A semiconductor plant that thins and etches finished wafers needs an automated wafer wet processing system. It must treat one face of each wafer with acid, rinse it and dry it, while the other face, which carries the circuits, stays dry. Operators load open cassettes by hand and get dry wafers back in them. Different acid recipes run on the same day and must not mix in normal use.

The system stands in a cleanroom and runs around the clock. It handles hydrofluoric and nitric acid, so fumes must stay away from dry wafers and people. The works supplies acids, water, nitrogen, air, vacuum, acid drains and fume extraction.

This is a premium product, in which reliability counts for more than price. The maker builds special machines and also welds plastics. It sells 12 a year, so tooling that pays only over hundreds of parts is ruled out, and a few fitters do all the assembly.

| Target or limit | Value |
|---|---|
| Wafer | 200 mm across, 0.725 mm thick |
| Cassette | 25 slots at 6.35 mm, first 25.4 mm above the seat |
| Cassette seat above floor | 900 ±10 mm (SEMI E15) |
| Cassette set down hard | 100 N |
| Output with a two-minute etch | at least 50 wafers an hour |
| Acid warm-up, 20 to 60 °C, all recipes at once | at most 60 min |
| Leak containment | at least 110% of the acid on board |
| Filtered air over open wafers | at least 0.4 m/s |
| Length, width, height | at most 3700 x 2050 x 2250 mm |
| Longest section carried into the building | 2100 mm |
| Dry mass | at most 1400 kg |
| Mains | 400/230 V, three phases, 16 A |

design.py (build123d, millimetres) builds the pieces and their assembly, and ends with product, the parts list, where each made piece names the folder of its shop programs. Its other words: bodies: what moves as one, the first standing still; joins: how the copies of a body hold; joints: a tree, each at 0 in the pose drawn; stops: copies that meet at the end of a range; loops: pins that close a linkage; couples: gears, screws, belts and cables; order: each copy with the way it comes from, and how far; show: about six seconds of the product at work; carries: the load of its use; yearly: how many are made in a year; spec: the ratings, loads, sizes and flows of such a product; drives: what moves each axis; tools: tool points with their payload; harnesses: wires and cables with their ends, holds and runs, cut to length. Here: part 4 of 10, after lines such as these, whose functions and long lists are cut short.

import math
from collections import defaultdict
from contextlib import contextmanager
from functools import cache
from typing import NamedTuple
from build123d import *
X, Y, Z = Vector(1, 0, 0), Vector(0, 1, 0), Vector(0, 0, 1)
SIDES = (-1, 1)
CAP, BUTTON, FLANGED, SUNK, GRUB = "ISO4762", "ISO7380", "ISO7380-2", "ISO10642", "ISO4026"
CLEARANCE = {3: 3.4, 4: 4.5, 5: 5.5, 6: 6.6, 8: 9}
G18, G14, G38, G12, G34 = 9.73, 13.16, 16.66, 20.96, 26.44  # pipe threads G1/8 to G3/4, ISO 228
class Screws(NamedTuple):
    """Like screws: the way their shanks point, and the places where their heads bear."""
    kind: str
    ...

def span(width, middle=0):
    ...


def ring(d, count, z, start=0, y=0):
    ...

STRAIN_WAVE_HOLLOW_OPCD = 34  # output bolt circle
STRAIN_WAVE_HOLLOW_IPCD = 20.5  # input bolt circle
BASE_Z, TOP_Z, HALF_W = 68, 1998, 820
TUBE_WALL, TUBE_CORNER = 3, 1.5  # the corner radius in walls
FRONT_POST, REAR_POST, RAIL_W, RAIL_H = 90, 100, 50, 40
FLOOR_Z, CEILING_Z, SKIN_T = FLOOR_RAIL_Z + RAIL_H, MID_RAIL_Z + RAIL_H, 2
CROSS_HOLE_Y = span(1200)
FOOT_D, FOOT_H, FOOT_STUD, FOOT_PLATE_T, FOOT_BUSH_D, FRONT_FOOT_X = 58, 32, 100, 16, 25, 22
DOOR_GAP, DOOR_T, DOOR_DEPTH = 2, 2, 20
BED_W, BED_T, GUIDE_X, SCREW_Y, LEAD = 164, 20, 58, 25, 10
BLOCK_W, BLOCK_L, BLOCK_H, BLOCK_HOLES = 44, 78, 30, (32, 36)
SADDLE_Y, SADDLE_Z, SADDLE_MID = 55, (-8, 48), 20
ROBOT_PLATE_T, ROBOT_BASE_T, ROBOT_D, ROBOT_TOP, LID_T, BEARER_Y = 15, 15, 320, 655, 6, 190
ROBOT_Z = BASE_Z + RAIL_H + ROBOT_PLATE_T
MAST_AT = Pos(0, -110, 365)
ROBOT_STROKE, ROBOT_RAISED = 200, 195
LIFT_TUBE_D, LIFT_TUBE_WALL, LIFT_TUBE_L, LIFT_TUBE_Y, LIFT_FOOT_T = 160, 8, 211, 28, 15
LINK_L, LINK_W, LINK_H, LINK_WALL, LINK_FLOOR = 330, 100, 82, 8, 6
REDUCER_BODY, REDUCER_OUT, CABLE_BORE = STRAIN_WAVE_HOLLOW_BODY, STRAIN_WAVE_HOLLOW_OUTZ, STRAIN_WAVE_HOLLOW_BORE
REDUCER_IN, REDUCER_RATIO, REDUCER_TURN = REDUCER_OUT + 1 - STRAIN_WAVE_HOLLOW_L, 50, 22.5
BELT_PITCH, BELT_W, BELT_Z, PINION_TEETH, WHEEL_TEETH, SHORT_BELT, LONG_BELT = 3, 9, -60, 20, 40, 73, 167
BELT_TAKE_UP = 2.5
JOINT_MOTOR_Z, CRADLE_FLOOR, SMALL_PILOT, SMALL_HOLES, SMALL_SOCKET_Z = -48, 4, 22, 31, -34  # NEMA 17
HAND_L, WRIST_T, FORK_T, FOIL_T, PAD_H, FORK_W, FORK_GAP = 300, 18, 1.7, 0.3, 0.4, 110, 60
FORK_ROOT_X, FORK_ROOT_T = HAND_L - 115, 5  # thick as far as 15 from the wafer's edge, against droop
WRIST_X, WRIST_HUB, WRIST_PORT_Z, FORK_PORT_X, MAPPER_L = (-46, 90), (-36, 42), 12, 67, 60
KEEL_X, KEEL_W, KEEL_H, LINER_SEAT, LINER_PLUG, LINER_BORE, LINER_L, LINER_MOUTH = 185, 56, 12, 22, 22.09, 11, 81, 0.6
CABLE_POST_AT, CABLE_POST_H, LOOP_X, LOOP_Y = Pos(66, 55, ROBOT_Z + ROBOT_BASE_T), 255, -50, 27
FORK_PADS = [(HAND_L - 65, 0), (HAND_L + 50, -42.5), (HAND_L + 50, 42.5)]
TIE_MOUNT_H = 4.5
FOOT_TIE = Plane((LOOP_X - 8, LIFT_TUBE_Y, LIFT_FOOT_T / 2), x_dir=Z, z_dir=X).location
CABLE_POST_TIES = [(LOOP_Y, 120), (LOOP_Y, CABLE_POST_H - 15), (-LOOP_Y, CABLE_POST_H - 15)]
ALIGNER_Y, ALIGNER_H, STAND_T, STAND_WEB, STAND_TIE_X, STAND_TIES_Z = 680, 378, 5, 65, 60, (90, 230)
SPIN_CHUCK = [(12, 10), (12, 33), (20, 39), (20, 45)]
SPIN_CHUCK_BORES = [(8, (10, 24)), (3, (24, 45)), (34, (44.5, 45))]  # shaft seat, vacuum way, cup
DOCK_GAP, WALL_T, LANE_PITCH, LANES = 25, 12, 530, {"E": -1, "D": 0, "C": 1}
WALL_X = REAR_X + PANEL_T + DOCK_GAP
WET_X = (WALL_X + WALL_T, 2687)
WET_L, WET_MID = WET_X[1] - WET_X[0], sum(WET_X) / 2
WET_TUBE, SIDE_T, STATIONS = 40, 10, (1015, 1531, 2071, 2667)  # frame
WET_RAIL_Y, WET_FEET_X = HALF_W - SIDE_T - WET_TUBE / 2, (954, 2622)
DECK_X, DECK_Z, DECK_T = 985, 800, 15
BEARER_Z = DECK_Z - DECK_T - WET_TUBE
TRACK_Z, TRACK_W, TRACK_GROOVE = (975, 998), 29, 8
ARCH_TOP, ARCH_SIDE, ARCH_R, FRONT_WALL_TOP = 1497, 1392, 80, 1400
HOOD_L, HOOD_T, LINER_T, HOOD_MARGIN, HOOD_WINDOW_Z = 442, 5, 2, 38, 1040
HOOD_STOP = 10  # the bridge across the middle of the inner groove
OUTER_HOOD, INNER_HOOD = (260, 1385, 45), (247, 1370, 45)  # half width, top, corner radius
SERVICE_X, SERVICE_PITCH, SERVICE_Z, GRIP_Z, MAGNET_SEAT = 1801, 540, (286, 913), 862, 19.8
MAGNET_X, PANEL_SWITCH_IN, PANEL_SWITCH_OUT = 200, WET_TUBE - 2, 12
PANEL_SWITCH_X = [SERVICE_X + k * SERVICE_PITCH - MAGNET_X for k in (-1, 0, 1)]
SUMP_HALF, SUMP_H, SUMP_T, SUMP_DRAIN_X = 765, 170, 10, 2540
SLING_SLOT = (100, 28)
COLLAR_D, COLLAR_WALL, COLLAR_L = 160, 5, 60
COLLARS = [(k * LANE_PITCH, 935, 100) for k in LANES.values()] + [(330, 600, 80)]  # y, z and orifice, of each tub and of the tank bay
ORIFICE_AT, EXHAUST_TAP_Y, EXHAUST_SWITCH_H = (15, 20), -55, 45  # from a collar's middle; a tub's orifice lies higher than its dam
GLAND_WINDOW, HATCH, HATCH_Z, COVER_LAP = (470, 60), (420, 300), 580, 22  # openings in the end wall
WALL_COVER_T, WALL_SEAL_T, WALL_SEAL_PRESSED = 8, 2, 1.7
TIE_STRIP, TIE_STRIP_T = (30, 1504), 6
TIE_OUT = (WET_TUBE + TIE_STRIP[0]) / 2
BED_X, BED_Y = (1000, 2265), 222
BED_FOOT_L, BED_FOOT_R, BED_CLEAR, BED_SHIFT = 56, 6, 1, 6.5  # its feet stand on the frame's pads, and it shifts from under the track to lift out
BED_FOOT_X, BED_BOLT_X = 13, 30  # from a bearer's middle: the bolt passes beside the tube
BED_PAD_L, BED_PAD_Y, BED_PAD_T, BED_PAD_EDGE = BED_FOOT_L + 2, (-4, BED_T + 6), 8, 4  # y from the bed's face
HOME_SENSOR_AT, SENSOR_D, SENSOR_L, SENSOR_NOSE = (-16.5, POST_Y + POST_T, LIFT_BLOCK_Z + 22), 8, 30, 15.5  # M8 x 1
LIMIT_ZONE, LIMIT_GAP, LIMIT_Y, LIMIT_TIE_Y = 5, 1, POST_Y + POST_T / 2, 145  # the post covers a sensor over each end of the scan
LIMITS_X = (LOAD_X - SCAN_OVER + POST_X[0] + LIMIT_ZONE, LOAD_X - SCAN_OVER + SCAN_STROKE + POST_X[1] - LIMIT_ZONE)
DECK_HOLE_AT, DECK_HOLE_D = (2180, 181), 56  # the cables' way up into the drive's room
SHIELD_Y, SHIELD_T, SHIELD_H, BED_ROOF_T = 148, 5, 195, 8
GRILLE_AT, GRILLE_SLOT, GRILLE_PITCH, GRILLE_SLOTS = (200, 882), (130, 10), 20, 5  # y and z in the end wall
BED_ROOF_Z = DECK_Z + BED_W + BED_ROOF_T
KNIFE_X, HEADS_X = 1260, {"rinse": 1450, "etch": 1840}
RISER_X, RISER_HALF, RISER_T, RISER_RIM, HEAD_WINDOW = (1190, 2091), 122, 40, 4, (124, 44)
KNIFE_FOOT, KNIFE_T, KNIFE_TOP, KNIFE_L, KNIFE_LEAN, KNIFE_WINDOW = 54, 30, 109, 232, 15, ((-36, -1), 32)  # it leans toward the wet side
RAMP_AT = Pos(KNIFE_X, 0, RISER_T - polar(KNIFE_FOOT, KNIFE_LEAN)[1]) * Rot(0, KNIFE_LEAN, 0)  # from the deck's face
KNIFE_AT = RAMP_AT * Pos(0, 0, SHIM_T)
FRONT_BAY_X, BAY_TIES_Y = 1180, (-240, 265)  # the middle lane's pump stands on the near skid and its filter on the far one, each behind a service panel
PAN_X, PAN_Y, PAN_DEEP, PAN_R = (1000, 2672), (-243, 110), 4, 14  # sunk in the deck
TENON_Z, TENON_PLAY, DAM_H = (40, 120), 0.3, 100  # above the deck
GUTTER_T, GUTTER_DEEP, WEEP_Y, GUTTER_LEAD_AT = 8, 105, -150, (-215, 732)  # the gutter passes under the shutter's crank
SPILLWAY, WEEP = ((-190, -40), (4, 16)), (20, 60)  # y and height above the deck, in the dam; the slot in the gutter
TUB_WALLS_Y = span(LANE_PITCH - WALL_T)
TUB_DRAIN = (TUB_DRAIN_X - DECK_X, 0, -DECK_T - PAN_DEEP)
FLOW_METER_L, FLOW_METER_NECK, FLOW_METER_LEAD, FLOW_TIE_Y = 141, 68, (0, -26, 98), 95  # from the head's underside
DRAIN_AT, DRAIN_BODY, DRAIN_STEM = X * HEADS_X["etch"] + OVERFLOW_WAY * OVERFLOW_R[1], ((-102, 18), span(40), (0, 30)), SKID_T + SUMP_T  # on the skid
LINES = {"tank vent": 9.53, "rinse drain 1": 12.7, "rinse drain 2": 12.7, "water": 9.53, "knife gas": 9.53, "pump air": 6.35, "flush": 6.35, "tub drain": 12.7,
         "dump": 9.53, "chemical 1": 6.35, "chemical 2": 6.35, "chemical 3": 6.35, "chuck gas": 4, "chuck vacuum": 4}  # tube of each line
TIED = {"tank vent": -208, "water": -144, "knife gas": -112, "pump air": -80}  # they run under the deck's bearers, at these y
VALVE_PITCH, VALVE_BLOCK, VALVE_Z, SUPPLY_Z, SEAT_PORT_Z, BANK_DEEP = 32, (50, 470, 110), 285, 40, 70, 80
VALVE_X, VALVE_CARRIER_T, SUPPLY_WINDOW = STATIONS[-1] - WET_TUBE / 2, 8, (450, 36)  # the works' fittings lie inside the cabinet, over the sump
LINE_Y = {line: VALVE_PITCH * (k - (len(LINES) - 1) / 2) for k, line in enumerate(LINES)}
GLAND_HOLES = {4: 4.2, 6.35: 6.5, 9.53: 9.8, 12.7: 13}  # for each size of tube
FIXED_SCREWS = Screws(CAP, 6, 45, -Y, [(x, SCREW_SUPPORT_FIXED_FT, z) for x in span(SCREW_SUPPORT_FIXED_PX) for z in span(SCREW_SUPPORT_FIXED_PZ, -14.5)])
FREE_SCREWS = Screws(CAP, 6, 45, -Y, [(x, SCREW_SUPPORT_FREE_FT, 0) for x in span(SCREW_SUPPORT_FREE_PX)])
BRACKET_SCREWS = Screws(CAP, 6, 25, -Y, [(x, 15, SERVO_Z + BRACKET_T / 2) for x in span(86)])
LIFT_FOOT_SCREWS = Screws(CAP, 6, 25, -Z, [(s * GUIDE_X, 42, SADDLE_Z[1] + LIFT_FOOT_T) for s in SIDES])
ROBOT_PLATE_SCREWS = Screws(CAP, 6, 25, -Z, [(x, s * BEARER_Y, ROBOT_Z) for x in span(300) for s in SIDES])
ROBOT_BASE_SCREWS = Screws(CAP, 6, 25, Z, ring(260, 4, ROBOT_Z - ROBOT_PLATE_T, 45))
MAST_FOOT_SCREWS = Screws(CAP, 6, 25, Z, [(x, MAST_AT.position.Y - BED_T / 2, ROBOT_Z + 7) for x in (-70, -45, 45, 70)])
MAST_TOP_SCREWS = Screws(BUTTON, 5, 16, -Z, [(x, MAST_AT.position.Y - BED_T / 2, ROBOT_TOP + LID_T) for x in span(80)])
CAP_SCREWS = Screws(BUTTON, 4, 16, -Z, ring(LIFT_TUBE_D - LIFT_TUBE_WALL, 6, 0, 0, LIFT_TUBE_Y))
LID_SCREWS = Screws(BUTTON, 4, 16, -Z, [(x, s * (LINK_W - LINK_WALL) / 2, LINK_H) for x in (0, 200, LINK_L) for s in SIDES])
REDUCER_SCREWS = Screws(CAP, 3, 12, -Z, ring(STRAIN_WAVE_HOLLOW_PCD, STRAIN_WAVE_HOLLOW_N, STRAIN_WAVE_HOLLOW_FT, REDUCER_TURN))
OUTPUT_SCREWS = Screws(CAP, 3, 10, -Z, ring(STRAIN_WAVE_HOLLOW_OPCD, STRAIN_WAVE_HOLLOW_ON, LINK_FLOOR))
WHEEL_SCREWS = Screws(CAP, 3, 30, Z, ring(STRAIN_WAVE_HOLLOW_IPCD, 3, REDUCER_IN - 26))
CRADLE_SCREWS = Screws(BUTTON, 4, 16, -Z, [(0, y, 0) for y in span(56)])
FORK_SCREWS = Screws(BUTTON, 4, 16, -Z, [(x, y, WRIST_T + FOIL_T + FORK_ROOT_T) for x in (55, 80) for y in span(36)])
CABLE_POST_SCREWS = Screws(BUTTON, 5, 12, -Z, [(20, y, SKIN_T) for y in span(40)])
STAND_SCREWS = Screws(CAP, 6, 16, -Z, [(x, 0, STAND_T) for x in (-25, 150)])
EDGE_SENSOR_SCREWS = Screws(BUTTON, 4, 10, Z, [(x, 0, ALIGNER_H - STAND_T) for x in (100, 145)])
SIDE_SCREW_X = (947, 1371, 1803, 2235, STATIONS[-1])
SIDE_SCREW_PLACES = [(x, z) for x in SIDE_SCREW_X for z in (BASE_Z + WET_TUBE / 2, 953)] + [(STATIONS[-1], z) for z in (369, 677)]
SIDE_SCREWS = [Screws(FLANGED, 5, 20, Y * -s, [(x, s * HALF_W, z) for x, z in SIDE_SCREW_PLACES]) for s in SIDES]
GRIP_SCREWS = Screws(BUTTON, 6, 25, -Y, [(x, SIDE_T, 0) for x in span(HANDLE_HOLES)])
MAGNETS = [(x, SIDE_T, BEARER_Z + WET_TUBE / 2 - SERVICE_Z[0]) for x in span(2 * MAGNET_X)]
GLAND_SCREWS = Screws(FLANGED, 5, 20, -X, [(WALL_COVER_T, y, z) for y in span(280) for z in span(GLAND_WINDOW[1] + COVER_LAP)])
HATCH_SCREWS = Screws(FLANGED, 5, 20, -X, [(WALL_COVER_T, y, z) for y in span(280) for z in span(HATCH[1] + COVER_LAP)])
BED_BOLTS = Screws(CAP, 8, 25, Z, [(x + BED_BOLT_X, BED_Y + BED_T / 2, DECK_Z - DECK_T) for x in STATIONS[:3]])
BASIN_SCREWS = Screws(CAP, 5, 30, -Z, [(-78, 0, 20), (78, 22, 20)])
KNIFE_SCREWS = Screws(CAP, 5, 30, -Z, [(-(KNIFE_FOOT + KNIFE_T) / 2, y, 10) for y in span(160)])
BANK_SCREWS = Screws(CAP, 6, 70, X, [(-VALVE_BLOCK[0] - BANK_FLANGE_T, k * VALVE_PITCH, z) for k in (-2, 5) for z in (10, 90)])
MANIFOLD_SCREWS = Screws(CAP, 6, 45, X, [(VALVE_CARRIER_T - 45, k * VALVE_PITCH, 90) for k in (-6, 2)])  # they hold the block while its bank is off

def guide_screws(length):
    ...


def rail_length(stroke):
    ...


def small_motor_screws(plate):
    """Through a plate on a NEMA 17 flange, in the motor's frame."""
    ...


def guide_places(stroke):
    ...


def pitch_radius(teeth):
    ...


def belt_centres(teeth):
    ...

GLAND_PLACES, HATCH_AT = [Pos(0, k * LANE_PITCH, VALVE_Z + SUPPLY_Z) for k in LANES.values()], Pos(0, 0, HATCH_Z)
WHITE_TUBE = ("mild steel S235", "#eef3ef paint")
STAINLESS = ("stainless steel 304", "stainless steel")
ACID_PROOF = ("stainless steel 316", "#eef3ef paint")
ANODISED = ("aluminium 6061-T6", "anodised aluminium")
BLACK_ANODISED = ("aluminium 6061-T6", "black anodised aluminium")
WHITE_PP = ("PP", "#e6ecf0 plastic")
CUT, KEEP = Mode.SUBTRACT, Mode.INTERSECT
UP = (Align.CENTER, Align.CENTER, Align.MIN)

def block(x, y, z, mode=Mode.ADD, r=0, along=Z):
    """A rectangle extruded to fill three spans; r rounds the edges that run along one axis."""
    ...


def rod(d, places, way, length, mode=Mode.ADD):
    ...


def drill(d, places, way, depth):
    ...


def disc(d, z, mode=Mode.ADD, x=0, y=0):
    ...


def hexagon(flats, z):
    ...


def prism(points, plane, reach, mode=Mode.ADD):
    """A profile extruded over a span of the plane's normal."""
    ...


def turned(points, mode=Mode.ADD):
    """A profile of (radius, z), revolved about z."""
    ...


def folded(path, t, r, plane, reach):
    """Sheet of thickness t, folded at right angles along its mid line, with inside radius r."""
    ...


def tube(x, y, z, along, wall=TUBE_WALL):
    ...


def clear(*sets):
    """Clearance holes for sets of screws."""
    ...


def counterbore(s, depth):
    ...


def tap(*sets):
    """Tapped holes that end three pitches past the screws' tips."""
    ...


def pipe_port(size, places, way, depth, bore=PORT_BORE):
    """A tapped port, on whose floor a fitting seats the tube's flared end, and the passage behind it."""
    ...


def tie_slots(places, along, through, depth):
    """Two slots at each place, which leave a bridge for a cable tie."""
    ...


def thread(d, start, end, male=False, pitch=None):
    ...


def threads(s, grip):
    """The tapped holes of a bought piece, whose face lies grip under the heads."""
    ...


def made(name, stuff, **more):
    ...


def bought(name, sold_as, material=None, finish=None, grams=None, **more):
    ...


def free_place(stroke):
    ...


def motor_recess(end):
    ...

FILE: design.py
def axis_bed(stroke, z):
    """The plate with the seats of rails, bearings and motor."""
    places = guide_places(stroke)
    block(span(BED_W), (-BED_T, 0), z)
    *recess, r = motor_recess(z[0])
    block(*recess, CUT, r, Y)
    tap(guide_screws(rail_length(stroke)).moved(*places))
    tap(FIXED_SCREWS, FREE_SCREWS.moved(free_place(stroke)), BRACKET_SCREWS)


# ================================================================ Robot (origin on the floor, under the shoulder)
@made("Robot plate", ANODISED)
def make_robot_plate():
    own = Pos(0, 0, -ROBOT_Z)
    with BuildPart() as plate:
        block(span(360), span(2 * BEARER_Y + RAIL_W), (-ROBOT_PLATE_T, 0), r=10)
        disc(80, (-ROBOT_PLATE_T, 0), CUT)
        clear(ROBOT_PLATE_SCREWS.moved(own), ROBOT_BASE_SCREWS.moved(own))
    return plate.part


@made("Robot base", ANODISED)
def make_robot_base():
    own = Pos(0, 0, -ROBOT_Z)
    with BuildPart() as base:
        disc(ROBOT_D, (0, 5))
        disc(ROBOT_D - 2 * SKIN_T - 0.4, (5, ROBOT_BASE_T))
        disc(60, (0, ROBOT_BASE_T), CUT)  # cables, and the air that the lift displaces
        block(span(64), span(64, MAST_AT.position.Y + SCREW_Y), (8, ROBOT_BASE_T), CUT, 5)  # clears the encoder
        tap(ROBOT_BASE_SCREWS.moved(own)._replace(length=30), CABLE_POST_SCREWS.moved(own * CABLE_POST_AT)._replace(length=20))
        counterbore(MAST_FOOT_SCREWS.moved(own), 7)
    return base.part


@made("Cable post", STAINLESS)
def make_cable_post():
    """The arm's harness rises on one side of it, and hangs from the other in a loop that follows the lift."""
    m = SKIN_T / 2
    with BuildPart() as post:
        folded([(32, m), (m, m), (m, CABLE_POST_H)], SKIN_T, SKIN_T, Plane.XZ, span(2 * LOOP_Y + 30))
        tie_slots([(0, *p) for p in CABLE_POST_TIES], Z, X, SKIN_T)
        clear(CABLE_POST_SCREWS)
    return post.part


@made("Robot mast", ANODISED)
def make_robot_mast():
    own = MAST_AT.inverse()
    with BuildPart() as mast:
        axis_bed(ROBOT_STROKE, [z - MAST_AT.position.Z for z in (ROBOT_Z + ROBOT_BASE_T, ROBOT_TOP)])
        tap(MAST_FOOT_SCREWS.moved(own), MAST_TOP_SCREWS.moved(own))
    return mast.part


@made("Robot shell", ("aluminium 5052-H32", "#eef3ef paint"))
def make_robot_shell():
    with BuildPart() as shell:
        disc(ROBOT_D, (0, ROBOT_TOP - ROBOT_Z - 5))
        disc(ROBOT_D - 2 * SKIN_T, (0, ROBOT_TOP), CUT)
    return shell.part


@made("Robot lid", ANODISED)
def make_robot_lid():
    with BuildPart() as lid:
        disc(ROBOT_D, (0, LID_T))
        disc(LIFT_TUBE_D + 4, (0, LID_T), CUT, y=LIFT_TUBE_Y)  # gap seal
        clear(MAST_TOP_SCREWS.moved(Pos(0, 0, -ROBOT_TOP)))
    return lid.part


@made("Lift foot", ANODISED)
def make_lift_foot():
    bed = MAST_AT.position.Y
    with BuildPart() as foot:
        disc(LIFT_TUBE_D + 14, (0, LIFT_FOOT_T), y=LIFT_TUBE_Y)
        block(span(150), (bed + BLOCK_H + 1, LIFT_TUBE_Y), (0, LIFT_FOOT_T), r=5)
        fillet(foot.edges().filter_by(Axis.Z).filter_by(lambda edge: edge.is_interior and abs(edge.center().X) < LIFT_TUBE_D / 2 and edge.center().Y > bed / 2), 10)
        block(span(66), (bed, bed + 47), (0, LIFT_FOOT_T), CUT, 5)  # passes the free support
        disc(110, (0, LIFT_FOOT_T), CUT, y=LIFT_TUBE_Y)
        block((FOOT_TIE.position.X, 0), span(32, LIFT_TUBE_Y), (0, LIFT_FOOT_T), CUT, 5)
        clear(LIFT_FOOT_SCREWS.moved(Pos(0, bed, -SADDLE_Z[1])))
    return foot.part


@made("Lift tube", ANODISED)
def make_lift_tube():
    with BuildPart() as column:
        disc(LIFT_TUBE_D, (0, LIFT_TUBE_L))
        disc(LIFT_TUBE_D - 2 * LIFT_TUBE_WALL, (0, LIFT_TUBE_L), CUT)
        tap(CAP_SCREWS.moved(Pos(0, -LIFT_TUBE_Y, LIFT_TUBE_L + LID_T)))
    return column.part


def joint_seat(at, belt):
    """The bore and holes for a reducer, and toward +x the slots in which its motor's cradle tightens the belt."""
    drill(REDUCER_BODY, at.position, -Z, LID_T)
    tap(REDUCER_SCREWS.moved(at))
    with BuildSketch(at * Pos(belt_centres(belt), 0, 0)) as slots:
        with Locations(*CRADLE_SCREWS.places):
            SlotCenterToCenter(BELT_TAKE_UP, CLEARANCE[4])
    extrude(slots.sketch, amount=-LID_T, mode=CUT)


SHOULDER_TURN, LINK_END = Rot(0, 0, 90), Pos(LINK_L, 0, LINK_H) * Rot(0, 0, 180)


@made("Shoulder cap", ANODISED)
def make_shoulder_cap():
    with BuildPart() as cap:
        disc(LIFT_TUBE_D, (-LID_T, 0), y=LIFT_TUBE_Y)
        joint_seat(SHOULDER_TURN, SHORT_BELT)
        clear(CAP_SCREWS)
    return cap.part


def link_outline(width, z, mode=Mode.ADD, start=0):
    with BuildSketch(Plane(((start + LINK_L) / 2, 0, z[0]))) as outline:
        SlotCenterToCenter(LINK_L - start, width)
    extrude(outline.sketch, amount=z[1] - z[0], mode=mode)

@made("Link", ANODISED)
def make_link():
    """The harness passes under the belt in the keel."""
    with BuildPart() as link:
        link_outline(LINK_W, (0, LINK_H - LID_T))
        link_outline(KEEL_W, (-KEEL_H, 0), start=KEEL_X)
        link_outline(LINK_W - 2 * LINK_WALL, (LINK_FLOOR, LINK_H), CUT)
        link_outline(KEEL_W - 2 * LINK_FLOOR, (4 - KEEL_H, LINK_FLOOR), CUT, KEEL_X)
        disc(LINER_SEAT, (0, LINK_FLOOR), CUT)
        clear(OUTPUT_SCREWS)
        tap(LID_SCREWS)
    return link.part


LINER_OUTSIDE = [(CABLE_BORE / 2 - 0.4, -LINER_L), (CABLE_BORE / 2 - 0.4, 1.5), (LINER_SEAT / 2 - 0.3, 1.5), (LINER_PLUG / 2, 2.1),
                 (LINER_PLUG / 2, LINK_FLOOR), (13, LINK_FLOOR), (13, LINK_FLOOR + 2)]


@made("Cable liner", ("PEEK", "#b8a888 plastic"))
def make_cable_liner():
    """Pressed into a link's root down to its collar, it keeps the harness off the reducer's fast input shaft."""
    r, top = LINER_BORE / 2, LINER_OUTSIDE[-1][1]
    with BuildPart() as liner:
        turned([*LINER_OUTSIDE, (r + 2, top), (r, top - 2), (r, LINER_MOUTH - LINER_L), (r + LINER_MOUTH, -LINER_L)])
    return liner.part


@bought("Tie mount", "cable tie mount 19 x 19, self-adhesive", "PA6", "white plastic", 1)
def make_tie_mount():
    with BuildPart() as mount:
        block(span(19), span(19), (0, 1.2), r=2)
        block(span(10), span(4), (0, TIE_MOUNT_H))
        block(span(5), span(4), (1.2, TIE_MOUNT_H - 1.3), CUT)
    return mount.part


@made("Link lid", ANODISED)
def make_link_lid():
    own = Pos(0, 0, -LINK_H)
    with BuildPart() as lid:
        link_outline(LINK_W, (-LID_T, 0))
        joint_seat(own * LINK_END, LONG_BELT)
        clear(LID_SCREWS.moved(own))
    return lid.part


@made("Motor cradle", ANODISED)
def make_motor_cradle():
    with BuildPart() as cradle:
        block(span(42), span(66), (JOINT_MOTOR_Z - CRADLE_FLOOR, -LID_T))
        block(span(42), span(46), (JOINT_MOTOR_Z, 0), CUT)
        drill(SMALL_PILOT, (0, 0, JOINT_MOTOR_Z), -Z, CRADLE_FLOOR)
        clear(small_motor_screws(CRADLE_FLOOR).moved(Pos(0, 0, JOINT_MOTOR_Z) * Rot(180, 0, 0)))
        tap(CRADLE_SCREWS)
    return cradle.part


REDUCER = "strain wave reducer, hollow unit 14, 50 to 1, 5.4 N m, bore 14"
bought("Reducer housing", REDUCER, "alloy steel", "grey steel", 483)
bought("Reducer output", REDUCER, "bearing steel", "bright steel", 142, threads=[thread(3, p, p - Z * 4.5) for p in ring(STRAIN_WAVE_HOLLOW_OPCD, 8, REDUCER_OUT)])
bought("Reducer input", REDUCER, "alloy steel", "bright steel", 74, threads=[thread(3, p, p + Z * 4.5) for p in ring(STRAIN_WAVE_HOLLOW_IPCD, 6, REDUCER_IN)])


def pulley_rim(teeth):
    """Teeth between two flanges, about z = BELT_Z, with a groove on +x."""
    tip = pitch_radius(teeth) - 0.38
    with BuildSketch(Plane.XY.offset(BELT_Z)) as rim:
        Circle(tip)
        with PolarLocations(tip, teeth):
            Rectangle(2.56, 2, mode=CUT)
    extrude(rim.sketch, amount=5.15, both=True)
    for s in SIDES:
        disc(2 * tip + 4.6, (BELT_Z + s * 5.15, BELT_Z + s * 6.35))


PINION_SCREW = Screws(GRUB, 3, 5, -X, [(7, 0, BELT_Z - 10)])


@bought("Motor pulley", "timing pulley HTD 3M, 20 teeth, 9 mm belt, bore 5", "aluminium 6061", "aluminium", 11, threads=[thread(3, (7, 0, BELT_Z - 10), (2, 0, BELT_Z - 10))])
def make_motor_pulley():
    with BuildPart() as pulley:
        pulley_rim(PINION_TEETH)
        disc(14, (BELT_Z - 13.85, BELT_Z))
        disc(5, span(30, BELT_Z), CUT)
        tap(PINION_SCREW)
    return pulley.part


@bought("Reducer pulley", "timing pulley HTD 3M, 40 teeth, 9 mm belt, long hub, bore 14", "aluminium 6061", "aluminium", 42)
def make_reducer_pulley():
    with BuildPart() as pulley:
        pulley_rim(WHEEL_TEETH)
        disc(27, (BELT_Z, REDUCER_IN))
        disc(CABLE_BORE, (BELT_Z, REDUCER_IN), CUT)
        disc(28, (BELT_Z - 10, REDUCER_IN - 26), CUT)
        clear(WHEEL_SCREWS)
    return pulley.part


def belt_point(teeth, s, h=0):
    """The point s along the belt and h outside its pitch line, from where it leaves the reducer's pulley at the origin."""
    big, small, centres = pitch_radius(WHEEL_TEETH), pitch_radius(PINION_TEETH), belt_centres(teeth)
    lean = math.acos((big - small) / centres)
    run, wrap = centres * math.sin(lean), 2 * lean * small
    if s < run:
        x, r, angle, along = 0, big, lean, s
    elif s < 2 * run + wrap:
        x, r, angle, along = centres, small, lean - min(s - run, wrap) / small, max(s - run - wrap, 0)
    else:
        x, r, angle, along = 0, big, -lean - (s - 2 * run - wrap) / big, 0
    return x + (r + h) * math.cos(angle) + along * math.sin(angle), (r + h) * math.sin(angle) - along * math.cos(angle)


def belt_phase(teeth, x):
    """The turn that lays a groove of the pulley at x on a tooth of the belt."""
    u, v = min((belt_point(teeth, (k + 0.5) * BELT_PITCH) for k in range(teeth)), key=lambda p: math.hypot(p[0] - x, p[1]))
    return Rot(0, 0, math.degrees(math.atan2(v, u - x)))


BELTS = {SHORT_BELT: "Short belt", LONG_BELT: "Long belt"}
for teeth, name in BELTS.items():
    bought(name, f"timing belt round-tooth 3 mm, 9 wide, endless, {teeth * BELT_PITCH} long, {teeth} teeth", "rubber", "black rubber", round(0.06 * teeth), flexible=True)


@cache
def make_belt(teeth):
    centres, big, small = belt_centres(teeth), pitch_radius(WHEEL_TEETH) + 0.8, pitch_radius(PINION_TEETH) + 0.8
    lean = math.degrees(math.acos((big - small) / centres))
    tooth = [(-0.95, -0.38), (-0.45, -1.5), (0.45, -1.5), (0.95, -0.38)]
    with BuildPart() as belt:
        with BuildLine() as back:
            wheel, pinion = CenterArc((0, 0), big, lean, 360 - 2 * lean), CenterArc((centres, 0), small, -lean, 2 * lean)
            Line(wheel @ 1, pinion @ 0)
            Line(pinion @ 1, wheel @ 0)
        inside = Wire.make_polygon([belt_point(teeth, (k + 0.5) * BELT_PITCH + u, h) for k in range(teeth) for u, h in tooth])
        extrude(Face(back.wire(), [inside]), amount=BELT_W / 2, both=True)
    return belt.part


def small_motor_case(shaft):
    """NEMA 17, 40 long: the flange on z = 0, the shaft toward +z."""
    with BuildPart() as case:
        block(span(42), span(42), (-40, 0))
        chamfer(case.edges().filter_by(Axis.Z), 4)
        disc(SMALL_PILOT, (0, 2))
        disc(shaft + 0.1, (-30.1, 2), CUT)
        block((15, 21), span(18.4), span(5.2, SMALL_SOCKET_Z), CUT)  # socket, JST PH
        drill(3, [(x, y, 0) for x, y, _ in small_motor_screws(0).places], -Z, 5)
    return case.part


JOINT_MOTOR = "brushless servo motor NEMA 17 with batteryless multi-turn absolute encoder (RS-485), 48 V 60 W, 0.19 N m, 3000 rpm, D shaft 5"
SMALL_MOTOR_THREADS = threads(small_motor_screws(4), 4)


@bought("Joint motor", JOINT_MOTOR, "aluminium and steel", "black paint", 367, threads=SMALL_MOTOR_THREADS)
def make_joint_motor():
    return small_motor_case(5)


@bought("Joint motor shaft", JOINT_MOTOR, "stainless steel 303", "ground steel", 8)
def make_joint_motor_shaft():
    with BuildPart() as shaft:
        disc(5, (-30, 24))
        block((2, 3), span(5), (9, 24), CUT)
    return shaft.part


@made("Wrist", BLACK_ANODISED, threads=[thread(8, (WRIST_X[0], 0, WRIST_PORT_Z), (WRIST_HUB[0], 0, WRIST_PORT_Z), pitch=1)])
def make_wrist():
    (tail, nose), port = WRIST_X, (WRIST_HUB[1], 0, WRIST_PORT_Z)
    with BuildPart() as wrist:
        prism([(tail, -30, 8), (nose, -30, 5), (nose, 30, 5), (tail, 30, 8)], Plane.XY, (0, WRIST_T))
        block(WRIST_HUB, span(LINK_W), (LINK_FLOOR, WRIST_T), CUT)
        disc(LINER_SEAT, (0, WRIST_T), CUT)
        clear(OUTPUT_SCREWS)
        tap(FORK_SCREWS)
        drill(8, (tail, 0, WRIST_PORT_Z), X, WRIST_HUB[0] - tail)  # M8 x 1 for the mapping sensor
        drill(5, port, X, 8)  # vacuum port M5
        drill(2.5, port, X, FORK_PORT_X - WRIST_HUB[1] + 2)
        drill(2, (FORK_PORT_X, 0, WRIST_T), -Z, WRIST_T - WRIST_PORT_Z)
    return wrist.part


@bought("Mapping sensor", "laser reflex sensor M8 x 1 for wafer edges, 45 mm, PNP 24 V 0.5 W", "stainless steel 303", "stainless steel", 22, threads=[thread(8, (0, 0, -14), (0, 0, 0), True, 1)])
def make_mapping_sensor():
    """Its length brings it within range of the lowest slot while the link stays 14 off the front panel."""
    with BuildPart() as sensor:
        disc(8, (-14, MAPPER_L - 14))
        hexagon(11, (0, 4))
        drill(5, (0, 0, MAPPER_L - 14), -Z, 0.5)
    return sensor.part


@bought("Hose barb", "barb fitting M5 for tube 3 x 2, with gasket", "stainless steel 303", "stainless steel", 2, threads=[thread(5, (0, 0, -4), (0, 0, 0), True)])
def make_hose_barb():
    with BuildPart() as barb:
        turned([(0, -4), (2.5, -4), (2.5, 3), (1.1, 3), (1.1, 5), (1.4, 5), (1, 7), (0, 7)])
        hexagon(7, (0, 3))
        disc(1.6, (-4, 7), CUT)
    return barb.part


def fork_outline(z):
    side = [(45, 30, 4), (150, 30, 30), (200, FORK_W / 2, 30), (HAND_L + 70, FORK_W / 2, 12), (HAND_L + 70, FORK_GAP / 2, 12), (HAND_L - 45, FORK_GAP / 2, 15)]
    prism([(x, -y, r) for x, y, r in side] + side[::-1], Plane.XY, z)


@made("Fork", BLACK_ANODISED)
def make_fork():
    (root, _), _, (tip, y) = FORK_PADS
    with BuildPart() as fork:
        fork_outline((0, FORK_ROOT_T))
        block((FORK_ROOT_X, 2 * HAND_L), span(2 * FORK_W), (FORK_T, FORK_ROOT_T), CUT)
        rod(12, [(u, v, FORK_T) for u, v in FORK_PADS], Z, PAD_H)
        with BuildSketch():  # vacuum channels, closed by the foil
            for a, b in (((FORK_PORT_X, 0), (root, 0)), ((root, -y), (root, y)), ((root, -y), (tip, -y)), ((root, y), (tip, y))):
                SlotCenterPoint((Vector(a) + Vector(b)) / 2, b, 4)
        extrude(amount=0.8, mode=CUT)
        drill(2, [(u, v, 0) for u, v in FORK_PADS], Z, FORK_T + PAD_H)
        drill(9, [(u, v, FORK_T + PAD_H) for u, v in FORK_PADS], -Z, 0.3)
        clear(FORK_SCREWS.moved(Pos(0, 0, -WRIST_T - FOIL_T)))
    return fork.part


@made("Fork foil", STAINLESS)
def make_fork_foil():
    with BuildPart() as foil:
        fork_outline((0, FOIL_T))
        drill(2.5, (FORK_PORT_X, 0, 0), Z, FOIL_T)
        clear(FORK_SCREWS.moved(Pos(0, 0, -WRIST_T)))
    return foil.part


# ================================================================ Aligner (origin on the floor sheet, under its chuck)
@made("Aligner stand", ("aluminium 5052-H32", "anodised aluminium"))
def make_aligner_stand():
    m = STAND_T / 2
    with BuildPart() as stand:
        folded([(-30, m), (STAND_WEB, m), (STAND_WEB, ALIGNER_H - m), (-35, ALIGNER_H - m)], STAND_T, 8, Plane.YZ, (-50, 175))
        tie_slots([(STAND_TIE_X, STAND_WEB - m, z) for z in STAND_TIES_Z], Z, Y, STAND_T)
        disc(SMALL_PILOT + 0.5, (ALIGNER_H - STAND_T, ALIGNER_H), CUT)
        clear(STAND_SCREWS, EDGE_SENSOR_SCREWS, small_motor_screws(STAND_T).moved(Pos(0, 0, ALIGNER_H - STAND_T)))
    return stand.part


ALIGNER_MOTOR = "brushless servo motor NEMA 17 with absolute encoder (RS-485), 48 V 60 W, 0.19 N m, hollow shaft 8 with vacuum union"
ALIGNER_SCREW = Screws(GRUB, 3, 8, -X, [(11.5, 0, 17)])


@bought("Aligner motor", ALIGNER_MOTOR, "aluminium and steel", "black paint", 374, threads=SMALL_MOTOR_THREADS)
def make_aligner_motor():
    with BuildPart() as case:
        add(small_motor_case(8))
        disc(4, (-40, -30), CUT)
    return case.part


@bought("Aligner motor shaft", ALIGNER_MOTOR, "stainless steel 303", "ground steel", 16)
def make_aligner_motor_shaft():
    with BuildPart() as shaft:
        disc(8, (-30, 24))
        disc(4, (-30, 24), CUT)
        block((3.5, 4), span(8), (13, 21), CUT)
    return shaft.part


@made("Aligner chuck", ("PEEK ESD", "black plastic"))
def make_aligner_chuck():
    with BuildPart() as chuck:
        turned([(0, SPIN_CHUCK[0][1]), *SPIN_CHUCK, (0, SPIN_CHUCK[-1][1])])
        for d, z in SPIN_CHUCK_BORES:
            disc(d, z, CUT)
        drill(ALIGNER_SCREW.d, (SPIN_CHUCK[0][0], 0, 17), -X, 10)
    return chuck.part


@bought("Edge sensor", "laser line edge sensor, fork 50, 24 V 2 W", "aluminium", "black paint", 220, threads=threads(EDGE_SENSOR_SCREWS.moved(Pos(0, 0, -ALIGNER_H)), STAND_T))
def make_edge_sensor():
    with BuildPart() as sensor:
        block((80, 160), span(30), (0, 85), r=3, along=Y)
        block((80, 130), span(30), (15, 65), CUT)
        tap(EDGE_SENSOR_SCREWS.moved(Pos(0, 0, -ALIGNER_H)))
    return sensor.part


# ================================================================ Wet cabinet: frame, sump and skin
def wet_rail(start=0):
    tube((start, WET_L), span(WET_TUBE), (0, WET_TUBE), X)


@made("Wet bottom rail", WHITE_TUBE)
def make_wet_bottom_rail():
    with BuildPart() as rail:
        wet_rail()
        drill(5, [(x - WET_X[0], -WET_TUBE / 2, WET_TUBE / 2) for x in SIDE_SCREW_X], Y, WET_TUBE)
        drill(FOOT_BUSH_D, [(x - WET_X[0], 0, 0) for x in WET_FEET_X], Z, TUBE_WALL)
    return rail.part


@made("Foot bush", WHITE_TUBE)
def make_foot_bush():
    with BuildPart() as bush:
        turned([(8, -TUBE_WALL), (15, -TUBE_WALL), (15, 0), (FOOT_BUSH_D / 2, 0), (FOOT_BUSH_D / 2, FOOT_PLATE_T), (8, FOOT_PLATE_T)])
    return bush.part


@made("Wet top rail", WHITE_TUBE)
def make_wet_top_rail():
    with BuildPart() as rail:
        wet_rail(DECK_X + 5 - WET_X[0])
        drill(SENSOR_D, [(x - WET_X[0], -WET_TUBE / 2, WET_TUBE / 2) for x in PANEL_SWITCH_X], Y, WET_TUBE)  # M8 x 1
    return rail.part


@made("Rail cap", WHITE_TUBE)
def make_rail_cap():
    """Welded into each end of a top rail, it keeps fumes from the bare bore"""
    bore = span(WET_TUBE - 2 * TUBE_WALL)
    with BuildPart() as cap:
        block(span(TUBE_WALL), bore, bore, r=2, along=X)
    return cap.part


@made("Wet post", WHITE_TUBE)
def make_wet_post():
    with BuildPart() as post:
        tube(span(WET_TUBE), span(WET_TUBE), (0, BEARER_Z - BASE_Z - WET_TUBE), Z)
    return post.part


@made("Wet end post", WHITE_TUBE)
def make_wet_end_post():
    plain, foot = make_wet_post(), BASE_Z + WET_TUBE
    with BuildPart() as post:
        add(plain)
        drill(5, [(0, -WET_TUBE / 2, z - foot) for _, z in SIDE_SCREW_PLACES[-2:]], Y, WET_TUBE)
    return post.part


@made("Sump bearer", WHITE_TUBE)
def make_sump_bearer():
    with BuildPart() as rail:
        tube(span(WET_TUBE), span(2 * WET_RAIL_Y - WET_TUBE), (0, WET_TUBE), Y)
        drill(5, [(0, y, 0) for y in CROSS_HOLE_Y], Z, TUBE_WALL)
    return rail.part


@made("Deck bearer", WHITE_TUBE)
def make_deck_bearer():
    """A tube without a hole, welded shut against the rails."""
    with BuildPart() as rail:
        tube(span(WET_TUBE), span(2 * WET_RAIL_Y - WET_TUBE), (0, WET_TUBE), Y)
    return rail.part


@made("Tie strip", WHITE_TUBE)
def make_tie_strip():
    """Welded along a bearer, it takes the ties of tubes and cables"""
    tied = [k * LANE_PITCH + y for k in LANES.values() for y in (DECK_HOLE_AT[1], LIMIT_TIE_Y, FLOW_TIE_Y, *TIED.values())]
    with BuildPart() as strip:
        block(span(TIE_STRIP[0]), span(TIE_STRIP[1]), (0, TIE_STRIP_T))
        drill(6, [(0, y, 0) for tie in (*tied, *BAY_TIES_Y) for y in span(14, tie)], Z, TIE_STRIP_T)
        for k in (-1, 0):  # the beds' bolts pass
            block((-TIE_STRIP[0], BED_BOLT_X + 8 - TIE_OUT), span(16, k * LANE_PITCH + BED_Y + BED_T / 2), (0, TIE_STRIP_T), CUT, 6)
    return strip.part


@made("Bed pad", ACID_PROOF)
def make_bed_pad():
    """The seats and edges of all nine are milled in one set-up of the welded frame, and stay bare"""
    along = span(BED_PAD_L, BED_FOOT_X)
    with BuildPart() as pad:
        block(along, BED_PAD_Y, (0, BED_PAD_T))
        block(along, (BED_T, BED_PAD_Y[1]), (BED_PAD_T, BED_PAD_T + BED_PAD_EDGE))
        drill(CLEARANCE[BED_BOLTS.d], (BED_BOLT_X, BED_T / 2, 0), Z, BED_PAD_T)
    return pad.part


@made("Valve carrier", ACID_PROOF)
def make_valve_carrier():
    """It spans the rear posts, and takes the threads that clamp the valves' seals"""
    seats = [Pos(0, k * LANE_PITCH, 0) for k in LANES.values()]
    with BuildPart() as carrier:
        block((0, VALVE_CARRIER_T), span(2 * WET_RAIL_Y - WET_TUBE), (0, VALVE_BLOCK[2]))
        for k in LANES.values():
            block((0, VALVE_CARRIER_T), span(SUPPLY_WINDOW[0], k * LANE_PITCH), span(SUPPLY_WINDOW[1], SUPPLY_Z), CUT, 12, X)
        tap(BANK_SCREWS.moved(*seats), MANIFOLD_SCREWS.moved(*seats))
    return carrier.part


@made("Sump floor", WHITE_PP)
def make_sump_floor():
    """Its two ends are bent up hot, against the slot walls and the end wall."""
    m, (front, back) = SUMP_T / 2, span(WET_L - SUMP_T)
    with BuildPart() as floor:
        folded([(front, SUMP_H), (front, m), (back, m), (back, SUMP_H)], SUMP_T, SUMP_T, Plane.XZ, span(2 * (SUMP_HALF - SUMP_T)))
        drill(G12, (SUMP_DRAIN_X - WET_MID, 0, 0), Z, SUMP_T)  # G1/2, from below, for the works' acid drain
        drill(G34, [DRAIN_AT + (-WET_MID, k * LANE_PITCH, 0) for k in LANES.values()], Z, SUMP_T)  # the drain valves' stems
        for y in CROSS_HOLE_Y:
            block(span(WET_L), span(SLING_SLOT[0], y), span(SLING_SLOT[1], SUMP_H - 40), CUT, 12, X)  # for slings
    return floor.part


def sump_side(side):
    """Its rim is bent out between the posts and welded to the side panel, and leads what runs down the panels into the sump.
    At each post a tongue stays upright; the two reliefs beside it are filled with the weld."""
    (front, back), rim = span(WET_L), SUMP_H - SUMP_T / 2
    with BuildPart() as wall:
        folded([(0, 0), (0, rim), (side * (HALF_W - SIDE_T - SUMP_HALF + SUMP_T / 2), rim)], SUMP_T, SUMP_T, Plane.YZ, (front, back))
        prism([(front, SUMP_H), (front, 0, 2 * SUMP_T), (back, 0, 2 * SUMP_T), (back, SUMP_H)], Plane.XZ, span(HALF_W), KEEP)
        for x in STATIONS:
            block(span(WET_TUBE + 2, x - WET_MID), span(HALF_W), (SUMP_H - 2 * SUMP_T - 2, SUMP_H), CUT)
            block(span(WET_TUBE - 2, x - WET_MID), span(SUMP_T), (SUMP_H - 3 * SUMP_T, SUMP_H))
    return wall.part


@made("Near sump side", WHITE_PP)
def make_near_sump_side():
    return sump_side(-1)


@made("Far sump side", WHITE_PP)
def make_far_sump_side():
    return sump_side(1)


def mortise(y, wide, r=0):
    """Through an upright wall, for a tub wall's tenon; a routed one is longer by its corners."""
    low, high = (DECK_Z + z + s * (r + TENON_PLAY) for s, z in zip(SIDES, TENON_Z))
    block((0, WALL_T), span(wide + 2 * TENON_PLAY, y), (low, high), CUT, r, X)


@made("End wall", WHITE_PP)
def make_end_wall():
    with BuildPart() as wall:
        with BuildSketch(Plane.YZ) as outline:
            with BuildLine():
                Polyline((-HALF_W, ARCH_SIDE), (-HALF_W, BASE_Z), (HALF_W, BASE_Z), (HALF_W, ARCH_SIDE))
                ThreePointArc((HALF_W, ARCH_SIDE), (0, ARCH_TOP), (-HALF_W, ARCH_SIDE))
            make_face()
            fillet(outline.vertices().group_by(Axis.Y)[-1], ARCH_R)
            for y, z, orifice in COLLARS:
                with Locations((y + ORIFICE_AT[0], z + ORIFICE_AT[1])):
                    Circle(orifice / 2, mode=CUT)
            with Locations((0, HATCH_Z)):
                RectangleRounded(*HATCH, COVER_LAP, mode=CUT)
            with Locations(*[(k * LANE_PITCH, VALVE_Z + SUPPLY_Z) for k in LANES.values()]):
                SlotOverall(*GLAND_WINDOW, mode=CUT)
            with Locations(*[(k * LANE_PITCH + GRILLE_AT[0], GRILLE_AT[1]) for k in LANES.values()]), GridLocations(GRILLE_PITCH, 1, GRILLE_SLOTS, 1):
                SlotOverall(*GRILLE_SLOT, rotation=90, mode=CUT)  # the exhaust draws clean air in here, through the drive's room
        extrude(amount=WALL_T, dir=X)
        for k in LANES.values():
            for y in TUB_WALLS_Y:
                mortise(k * LANE_PITCH + y, WALL_T)
        drill(G18, [(0, y + EXHAUST_TAP_Y, z) for y, z, _ in COLLARS], X, WALL_T)
        drill(5, [(0, p.Y, p.Z) for p in GLAND_SCREWS.moved(*GLAND_PLACES).places + HATCH_SCREWS.moved(HATCH_AT).places], X, WALL_T)
    return wall.part


def wall_cover(opening, x, screws):
    """A sheet that laps an opening in the end wall."""
    block(x, *(span(size + 2 * COVER_LAP) for size in opening), r=COVER_LAP, along=X)
    clear(screws)


@made("Gland plate", WHITE_PP)
def make_gland_plate():
    """It shuts a valve block's fittings in. The works' tubes pass through it, and it slides back along them to let a spanner in"""
    with BuildPart() as plate:
        wall_cover(GLAND_WINDOW, (0, WALL_COVER_T), GLAND_SCREWS)
        for line, d in LINES.items():
            drill(GLAND_HOLES[d], (0, LINE_Y[line], 0), X, WALL_COVER_T)
    return plate.part


@made("Gland seal", ("rubber FKM", "black rubber"))
def make_gland_seal():
    """It closes round each tube"""
    with BuildPart() as seal:
        wall_cover(GLAND_WINDOW, (-WALL_SEAL_T, 0), GLAND_SCREWS)
        for line, d in LINES.items():
            drill(GLAND_HOLES[d] - 1, (0, LINE_Y[line], 0), -X, WALL_SEAL_T)
    return seal.part


@made("Hatch", WHITE_PP)
def make_hatch():
    """A fixed guard. Behind it lie the middle lane's valves, cartridges and heater"""
    with BuildPart() as hatch:
        wall_cover(HATCH, (0, WALL_COVER_T), HATCH_SCREWS)
    return hatch.part


@made("Hatch seal", ("rubber FKM", "black rubber"))
def make_hatch_seal():
    with BuildPart() as seal:
        wall_cover(HATCH, (-WALL_SEAL_T, 0), HATCH_SCREWS)
        block((-WALL_SEAL_T, 0), *map(span, HATCH), CUT, COVER_LAP, X)
    return seal.part


@made("Exhaust collar", WHITE_PP)
def make_exhaust_collar():
    """It is welded over an orifice in the end wall, which takes 120 Pa at the rated flow."""
    with BuildPart() as collar:
        rod(COLLAR_D, (0, 0, 0), X, COLLAR_L)
        drill(COLLAR_D - 2 * COLLAR_WALL, (0, 0, 0), X, COLLAR_L)
    return collar.part


@made("Side panel", WHITE_PP)
def make_side_panel():
    with BuildPart() as panel:
        block((WALL_X, WET_X[1]), span(SIDE_T), (BASE_Z, TRACK_Z[1]))
        block(span(3 * SERVICE_PITCH + DOOR_GAP, SERVICE_X), span(SIDE_T), SERVICE_Z, CUT, 4, Y)
        clear(SIDE_SCREWS[0].moved(Pos(0, HALF_W - SIDE_T / 2, 0)))
    return panel.part


SILL_T, SILL_H = HALF_W - SIDE_T - 1.5 * LANE_PITCH, 108


@made("Sill", WHITE_PP)
def make_sill():
    """It takes the side panel's upper screws, and backs the service panels' top edges against a push."""
    with BuildPart() as sill:
        block((0, WET_L), span(SILL_T), (-SILL_H, 0))
        drill(5, [(x - WET_X[0], -SILL_T / 2, z - TRACK_Z[1]) for x, z in SIDE_SCREW_PLACES], Y, SILL_T)
    return sill.part


@made("Service panel", WHITE_PP)
def make_service_panel():
    with BuildPart() as panel:
        block(span(SERVICE_PITCH - DOOR_GAP), (0, SIDE_T), (0, SERVICE_Z[1] - SERVICE_Z[0] - DOOR_GAP), r=4, along=Y)
        clear(GRIP_SCREWS.moved(Pos(0, 0, GRIP_Z - SERVICE_Z[0])))
        drill(MAGNET_SEAT, MAGNETS, -Y, 5)
    return panel.part


@bought("Panel magnet", "press-in pot magnet 20 x 5 with barbed stainless cup, 50 N", "stainless steel 420", "stainless steel", 12)
def make_panel_magnet():
    root, barb = MAGNET_SEAT / 2, MAGNET_SEAT / 2 + 0.2
    with BuildPart() as magnet:
        turned([(0, 0), (root, 0), (root, 1.5), (barb, 1.5), (root, 3), (barb, 3), (root - 0.2, 5), (0, 5)])
    return magnet.part


@bought("Panel switch", "magnetic safety switch M8 x 1, two channels, 24 V, with lead and lock nut", "stainless steel 316", "stainless steel", 16,
        threads=[thread(SENSOR_D, (0, 0, -PANEL_SWITCH_IN), (0, 0, 0), True, 1)])
def make_panel_switch():
    """It passes through the top rail, and ends behind a service panel's magnet"""
    with BuildPart() as switch:
        disc(SENSOR_D, (-PANEL_SWITCH_IN, PANEL_SWITCH_OUT))
        hexagon(13, (0, 4))
    return switch.part


@bought("Panel grip", "bridge handle 148 x 26, holes 120, M6", "PA6-GF30", "#10161f plastic", 60, threads=threads(GRIP_SCREWS, SIDE_T))
def make_panel_grip():
    with BuildPart() as grip:
        prism([(-74, 0), (-70, -38, 20), (70, -38, 20), (74, 0), (48, 0), (46, -26, 10), (-46, -26, 10), (-48, 0)], Plane.XY, span(26))
        fillet([e for face in grip.faces().filter_by(Axis.Z) for e in face.edges() if e.center().Y < -1], 4)
        tap(GRIP_SCREWS)
    return grip.part


# ================================================================ A lane: tub and hoods
def fitting_windows(shift, z):
    """The ways of the heads' and the knife's tubes, through riser and deck."""
    for x in HEADS_X.values():
        block(span(HEAD_WINDOW[0], x + shift), span(HEAD_WINDOW[1]), z, CUT, 10)
    block([KNIFE_X + shift + x for x in KNIFE_WINDOW[0]], span(KNIFE_WINDOW[1]), z, CUT, 10)


@made("Deck", WHITE_PP)
def make_deck():
    """Spills gather in a pan and leave by its drain. Every other opening lies inside the riser's weld, or behind the shield's."""
    with BuildPart() as deck:
        block((0, WET_X[1] - DECK_X), span(LANE_PITCH), (-DECK_T, 0))
        with BuildSketch() as pan:
            with Locations((sum(PAN_X) / 2 - DECK_X, sum(PAN_Y) / 2)):
                Rectangle(PAN_X[1] - PAN_X[0], PAN_Y[1] - PAN_Y[0])
            with Locations((sum(RISER_X) / 2 - DECK_X, 0)):
                Rectangle(RISER_X[1] - RISER_X[0] + 12, 2 * RISER_HALF + 12, mode=CUT)
            fillet(pan.vertices(), PAN_R)
        extrude(amount=-PAN_DEEP, mode=CUT)
        fitting_windows(-DECK_X, (-DECK_T, 0))
        pipe_port(G38, TUB_DRAIN, Z, DECK_T)
        drill(DECK_HOLE_D, (DECK_HOLE_AT[0] - DECK_X, DECK_HOLE_AT[1], 0), -Z, DECK_T)
        drill(SENSOR_D, [(x - DECK_X, LIMIT_Y, 0) for x in LIMITS_X], -Z, DECK_T)  # M8 x 1
        for x in STATIONS[:3]:
            block(span(BED_FOOT_L + 20, x + BED_FOOT_X - DECK_X), (BED_Y - BED_SHIFT - 2, BED_Y + BED_PAD_Y[1] + 4), (-DECK_T, 0), CUT, 9)
    return deck.part


@made("Head riser", WHITE_PP)
def make_head_riser():
    """Welded on the deck all round, it lifts the tubes' windows above a spill and carries the heads from bearer to bearer. The knife stands on its ramp"""
    seat, across = RISER_T - RISER_RIM, span(2 * RISER_HALF)
    high, low = ((RAMP_AT * Pos(x, 0, 0)).position for x in (-KNIFE_FOOT, 6))
    rill = [(low.X, low.Z - 2), (low.X + 24, low.Z - 2), (low.X + 24, seat)]  # what the knife strips runs off here
    with BuildPart() as riser:
        prism([(RISER_X[0], 0), (RISER_X[0], RISER_T), (high.X, RISER_T), (low.X, low.Z), *rill, (RISER_X[1], seat), (RISER_X[1], 0)], Plane.XZ, across)
        for x in HEADS_X.values():
            block(span(HEAD_WINDOW[0] + 10, x), span(HEAD_WINDOW[1] + 10), (seat, RISER_T), r=15)
        fitting_windows(0, (0, RISER_T))
        tap(BASIN_SCREWS.moved(*[Pos(x, 0, seat) for x in HEADS_X.values()]), KNIFE_SCREWS.moved(KNIFE_AT))
    return riser.part


@made("Tub wall", WHITE_PP)
def make_tub_wall():
    """Its tenons set slot wall and end wall for welding, and its tab closes the gutter's end."""
    with BuildPart() as wall:
        block(span(WET_L), span(WALL_T), (0, TRACK_Z[0] - DECK_Z))
        block(span(WET_L + 2 * WALL_T), span(WALL_T), TENON_Z)
        block((-WET_L / 2, DECK_X - WET_MID), span(WALL_T), (-GUTTER_DEEP, 0))
    return wall.part

@made("Tub dam", WHITE_PP)
def make_tub_dam():
    """It closes the front of the tub and of the drive's room. Its foot is bent to the slot wall as a gutter, which empties into the sump, clear of the plugs.
    Its spillway is the tub's lowest overflow: 10 l/min stand 11 over the deck, and reach the leak cable."""
    m, reach, half = GUTTER_T / 2, WET_X[0] - DECK_X, LANE_PITCH / 2 - WALL_T
    with BuildPart() as dam:
        folded([(reach, m - GUTTER_DEEP), (-m, m - GUTTER_DEEP), (-m, DAM_H)], GUTTER_T, GUTTER_T, Plane.XZ, (-half, half))
        block((-GUTTER_T, 0), (SHIELD_Y - SHIELD_T, half), (0, BED_ROOF_Z - DECK_Z))
        block((-GUTTER_T, 0), *SPILLWAY, CUT, 5, X)
        block(span(WEEP[0], reach + 18), span(WEEP[1], WEEP_Y), (-GUTTER_DEEP, GUTTER_T - GUTTER_DEEP), CUT, 8)
        drill(32, (0, GUTTER_LEAD_AT[0], GUTTER_LEAD_AT[1] - DECK_Z), -X, GUTTER_T)  # the hood switches pass, on their leads
    return dam.part


def hood_switch_places():
    """In a track's frame, from end to end: each looks up at the edge of one hood when that is shut. The outer ones lean past the tub's wall."""
    inner, outer = (half - HOOD_T / 2 - LANE_PITCH / 2 for half, _, _ in (INNER_HOOD, OUTER_HOOD))
    floor, end = TRACK_Z[1] - TRACK_Z[0] - TRACK_GROOVE, WET_L / 2 - 20
    return [Pos(x, y, floor) * Rot(-lean, 0, 0) * Pos(0, 0, -gap) for x, y, lean, gap in ((end, outer, 40, 4), (20, inner, 0, 1), (-20, inner, 0, 1), (-end, outer, 40, 4))]


@bought("Hood switch", "inductive safety switch M8 x 1, all metals, 6 mm, supply 24 V 15 mA, 2 inputs and 2 outputs for series connection, PTFE coated, with thread lock", "stainless steel 316", "black plastic", 8,
        threads=[thread(SENSOR_D, (0, 0, -SENSOR_L), (0, 0, 0), True, 1)])
def make_hood_switch():
    with BuildPart() as switch:
        disc(SENSOR_D, (-SENSOR_L, 0))
    return switch.part


@made("Hood track", WHITE_PP)
def make_hood_track():
    """A bridge parts the inner groove, so that each inner hood shuts on a fixed stop and can cover only its own switch."""
    high = TRACK_Z[1] - TRACK_Z[0]
    (outer, inner), groove = (half - HOOD_T / 2 - LANE_PITCH / 2 for half, _, _ in (OUTER_HOOD, INNER_HOOD)), (high - TRACK_GROOVE, high)
    with BuildPart() as track:
        block(span(WET_L), (-TRACK_W, 0), (0, high))
        block(span(WET_L), span(HOOD_T + 0.8, outer), groove, CUT)
        for s in SIDES:
            block((s * HOOD_STOP / 2, s * WET_L / 2), span(HOOD_T + 0.8, inner), groove, CUT)
            block((s * HOOD_STOP / 2, s * (HOOD_STOP / 2 + 7)), span(12, inner), groove, CUT, 3)  # the cutter's run-out leaves the stop's face flat
        with Locations(*hood_switch_places()):
            Cylinder(SENSOR_D / 2, 2 * SENSOR_L, align=(Align.CENTER, Align.CENTER, Align.MAX), mode=CUT)
            Cylinder(SENSOR_D / 2, 3, align=UP, mode=CUT)
    return track.part
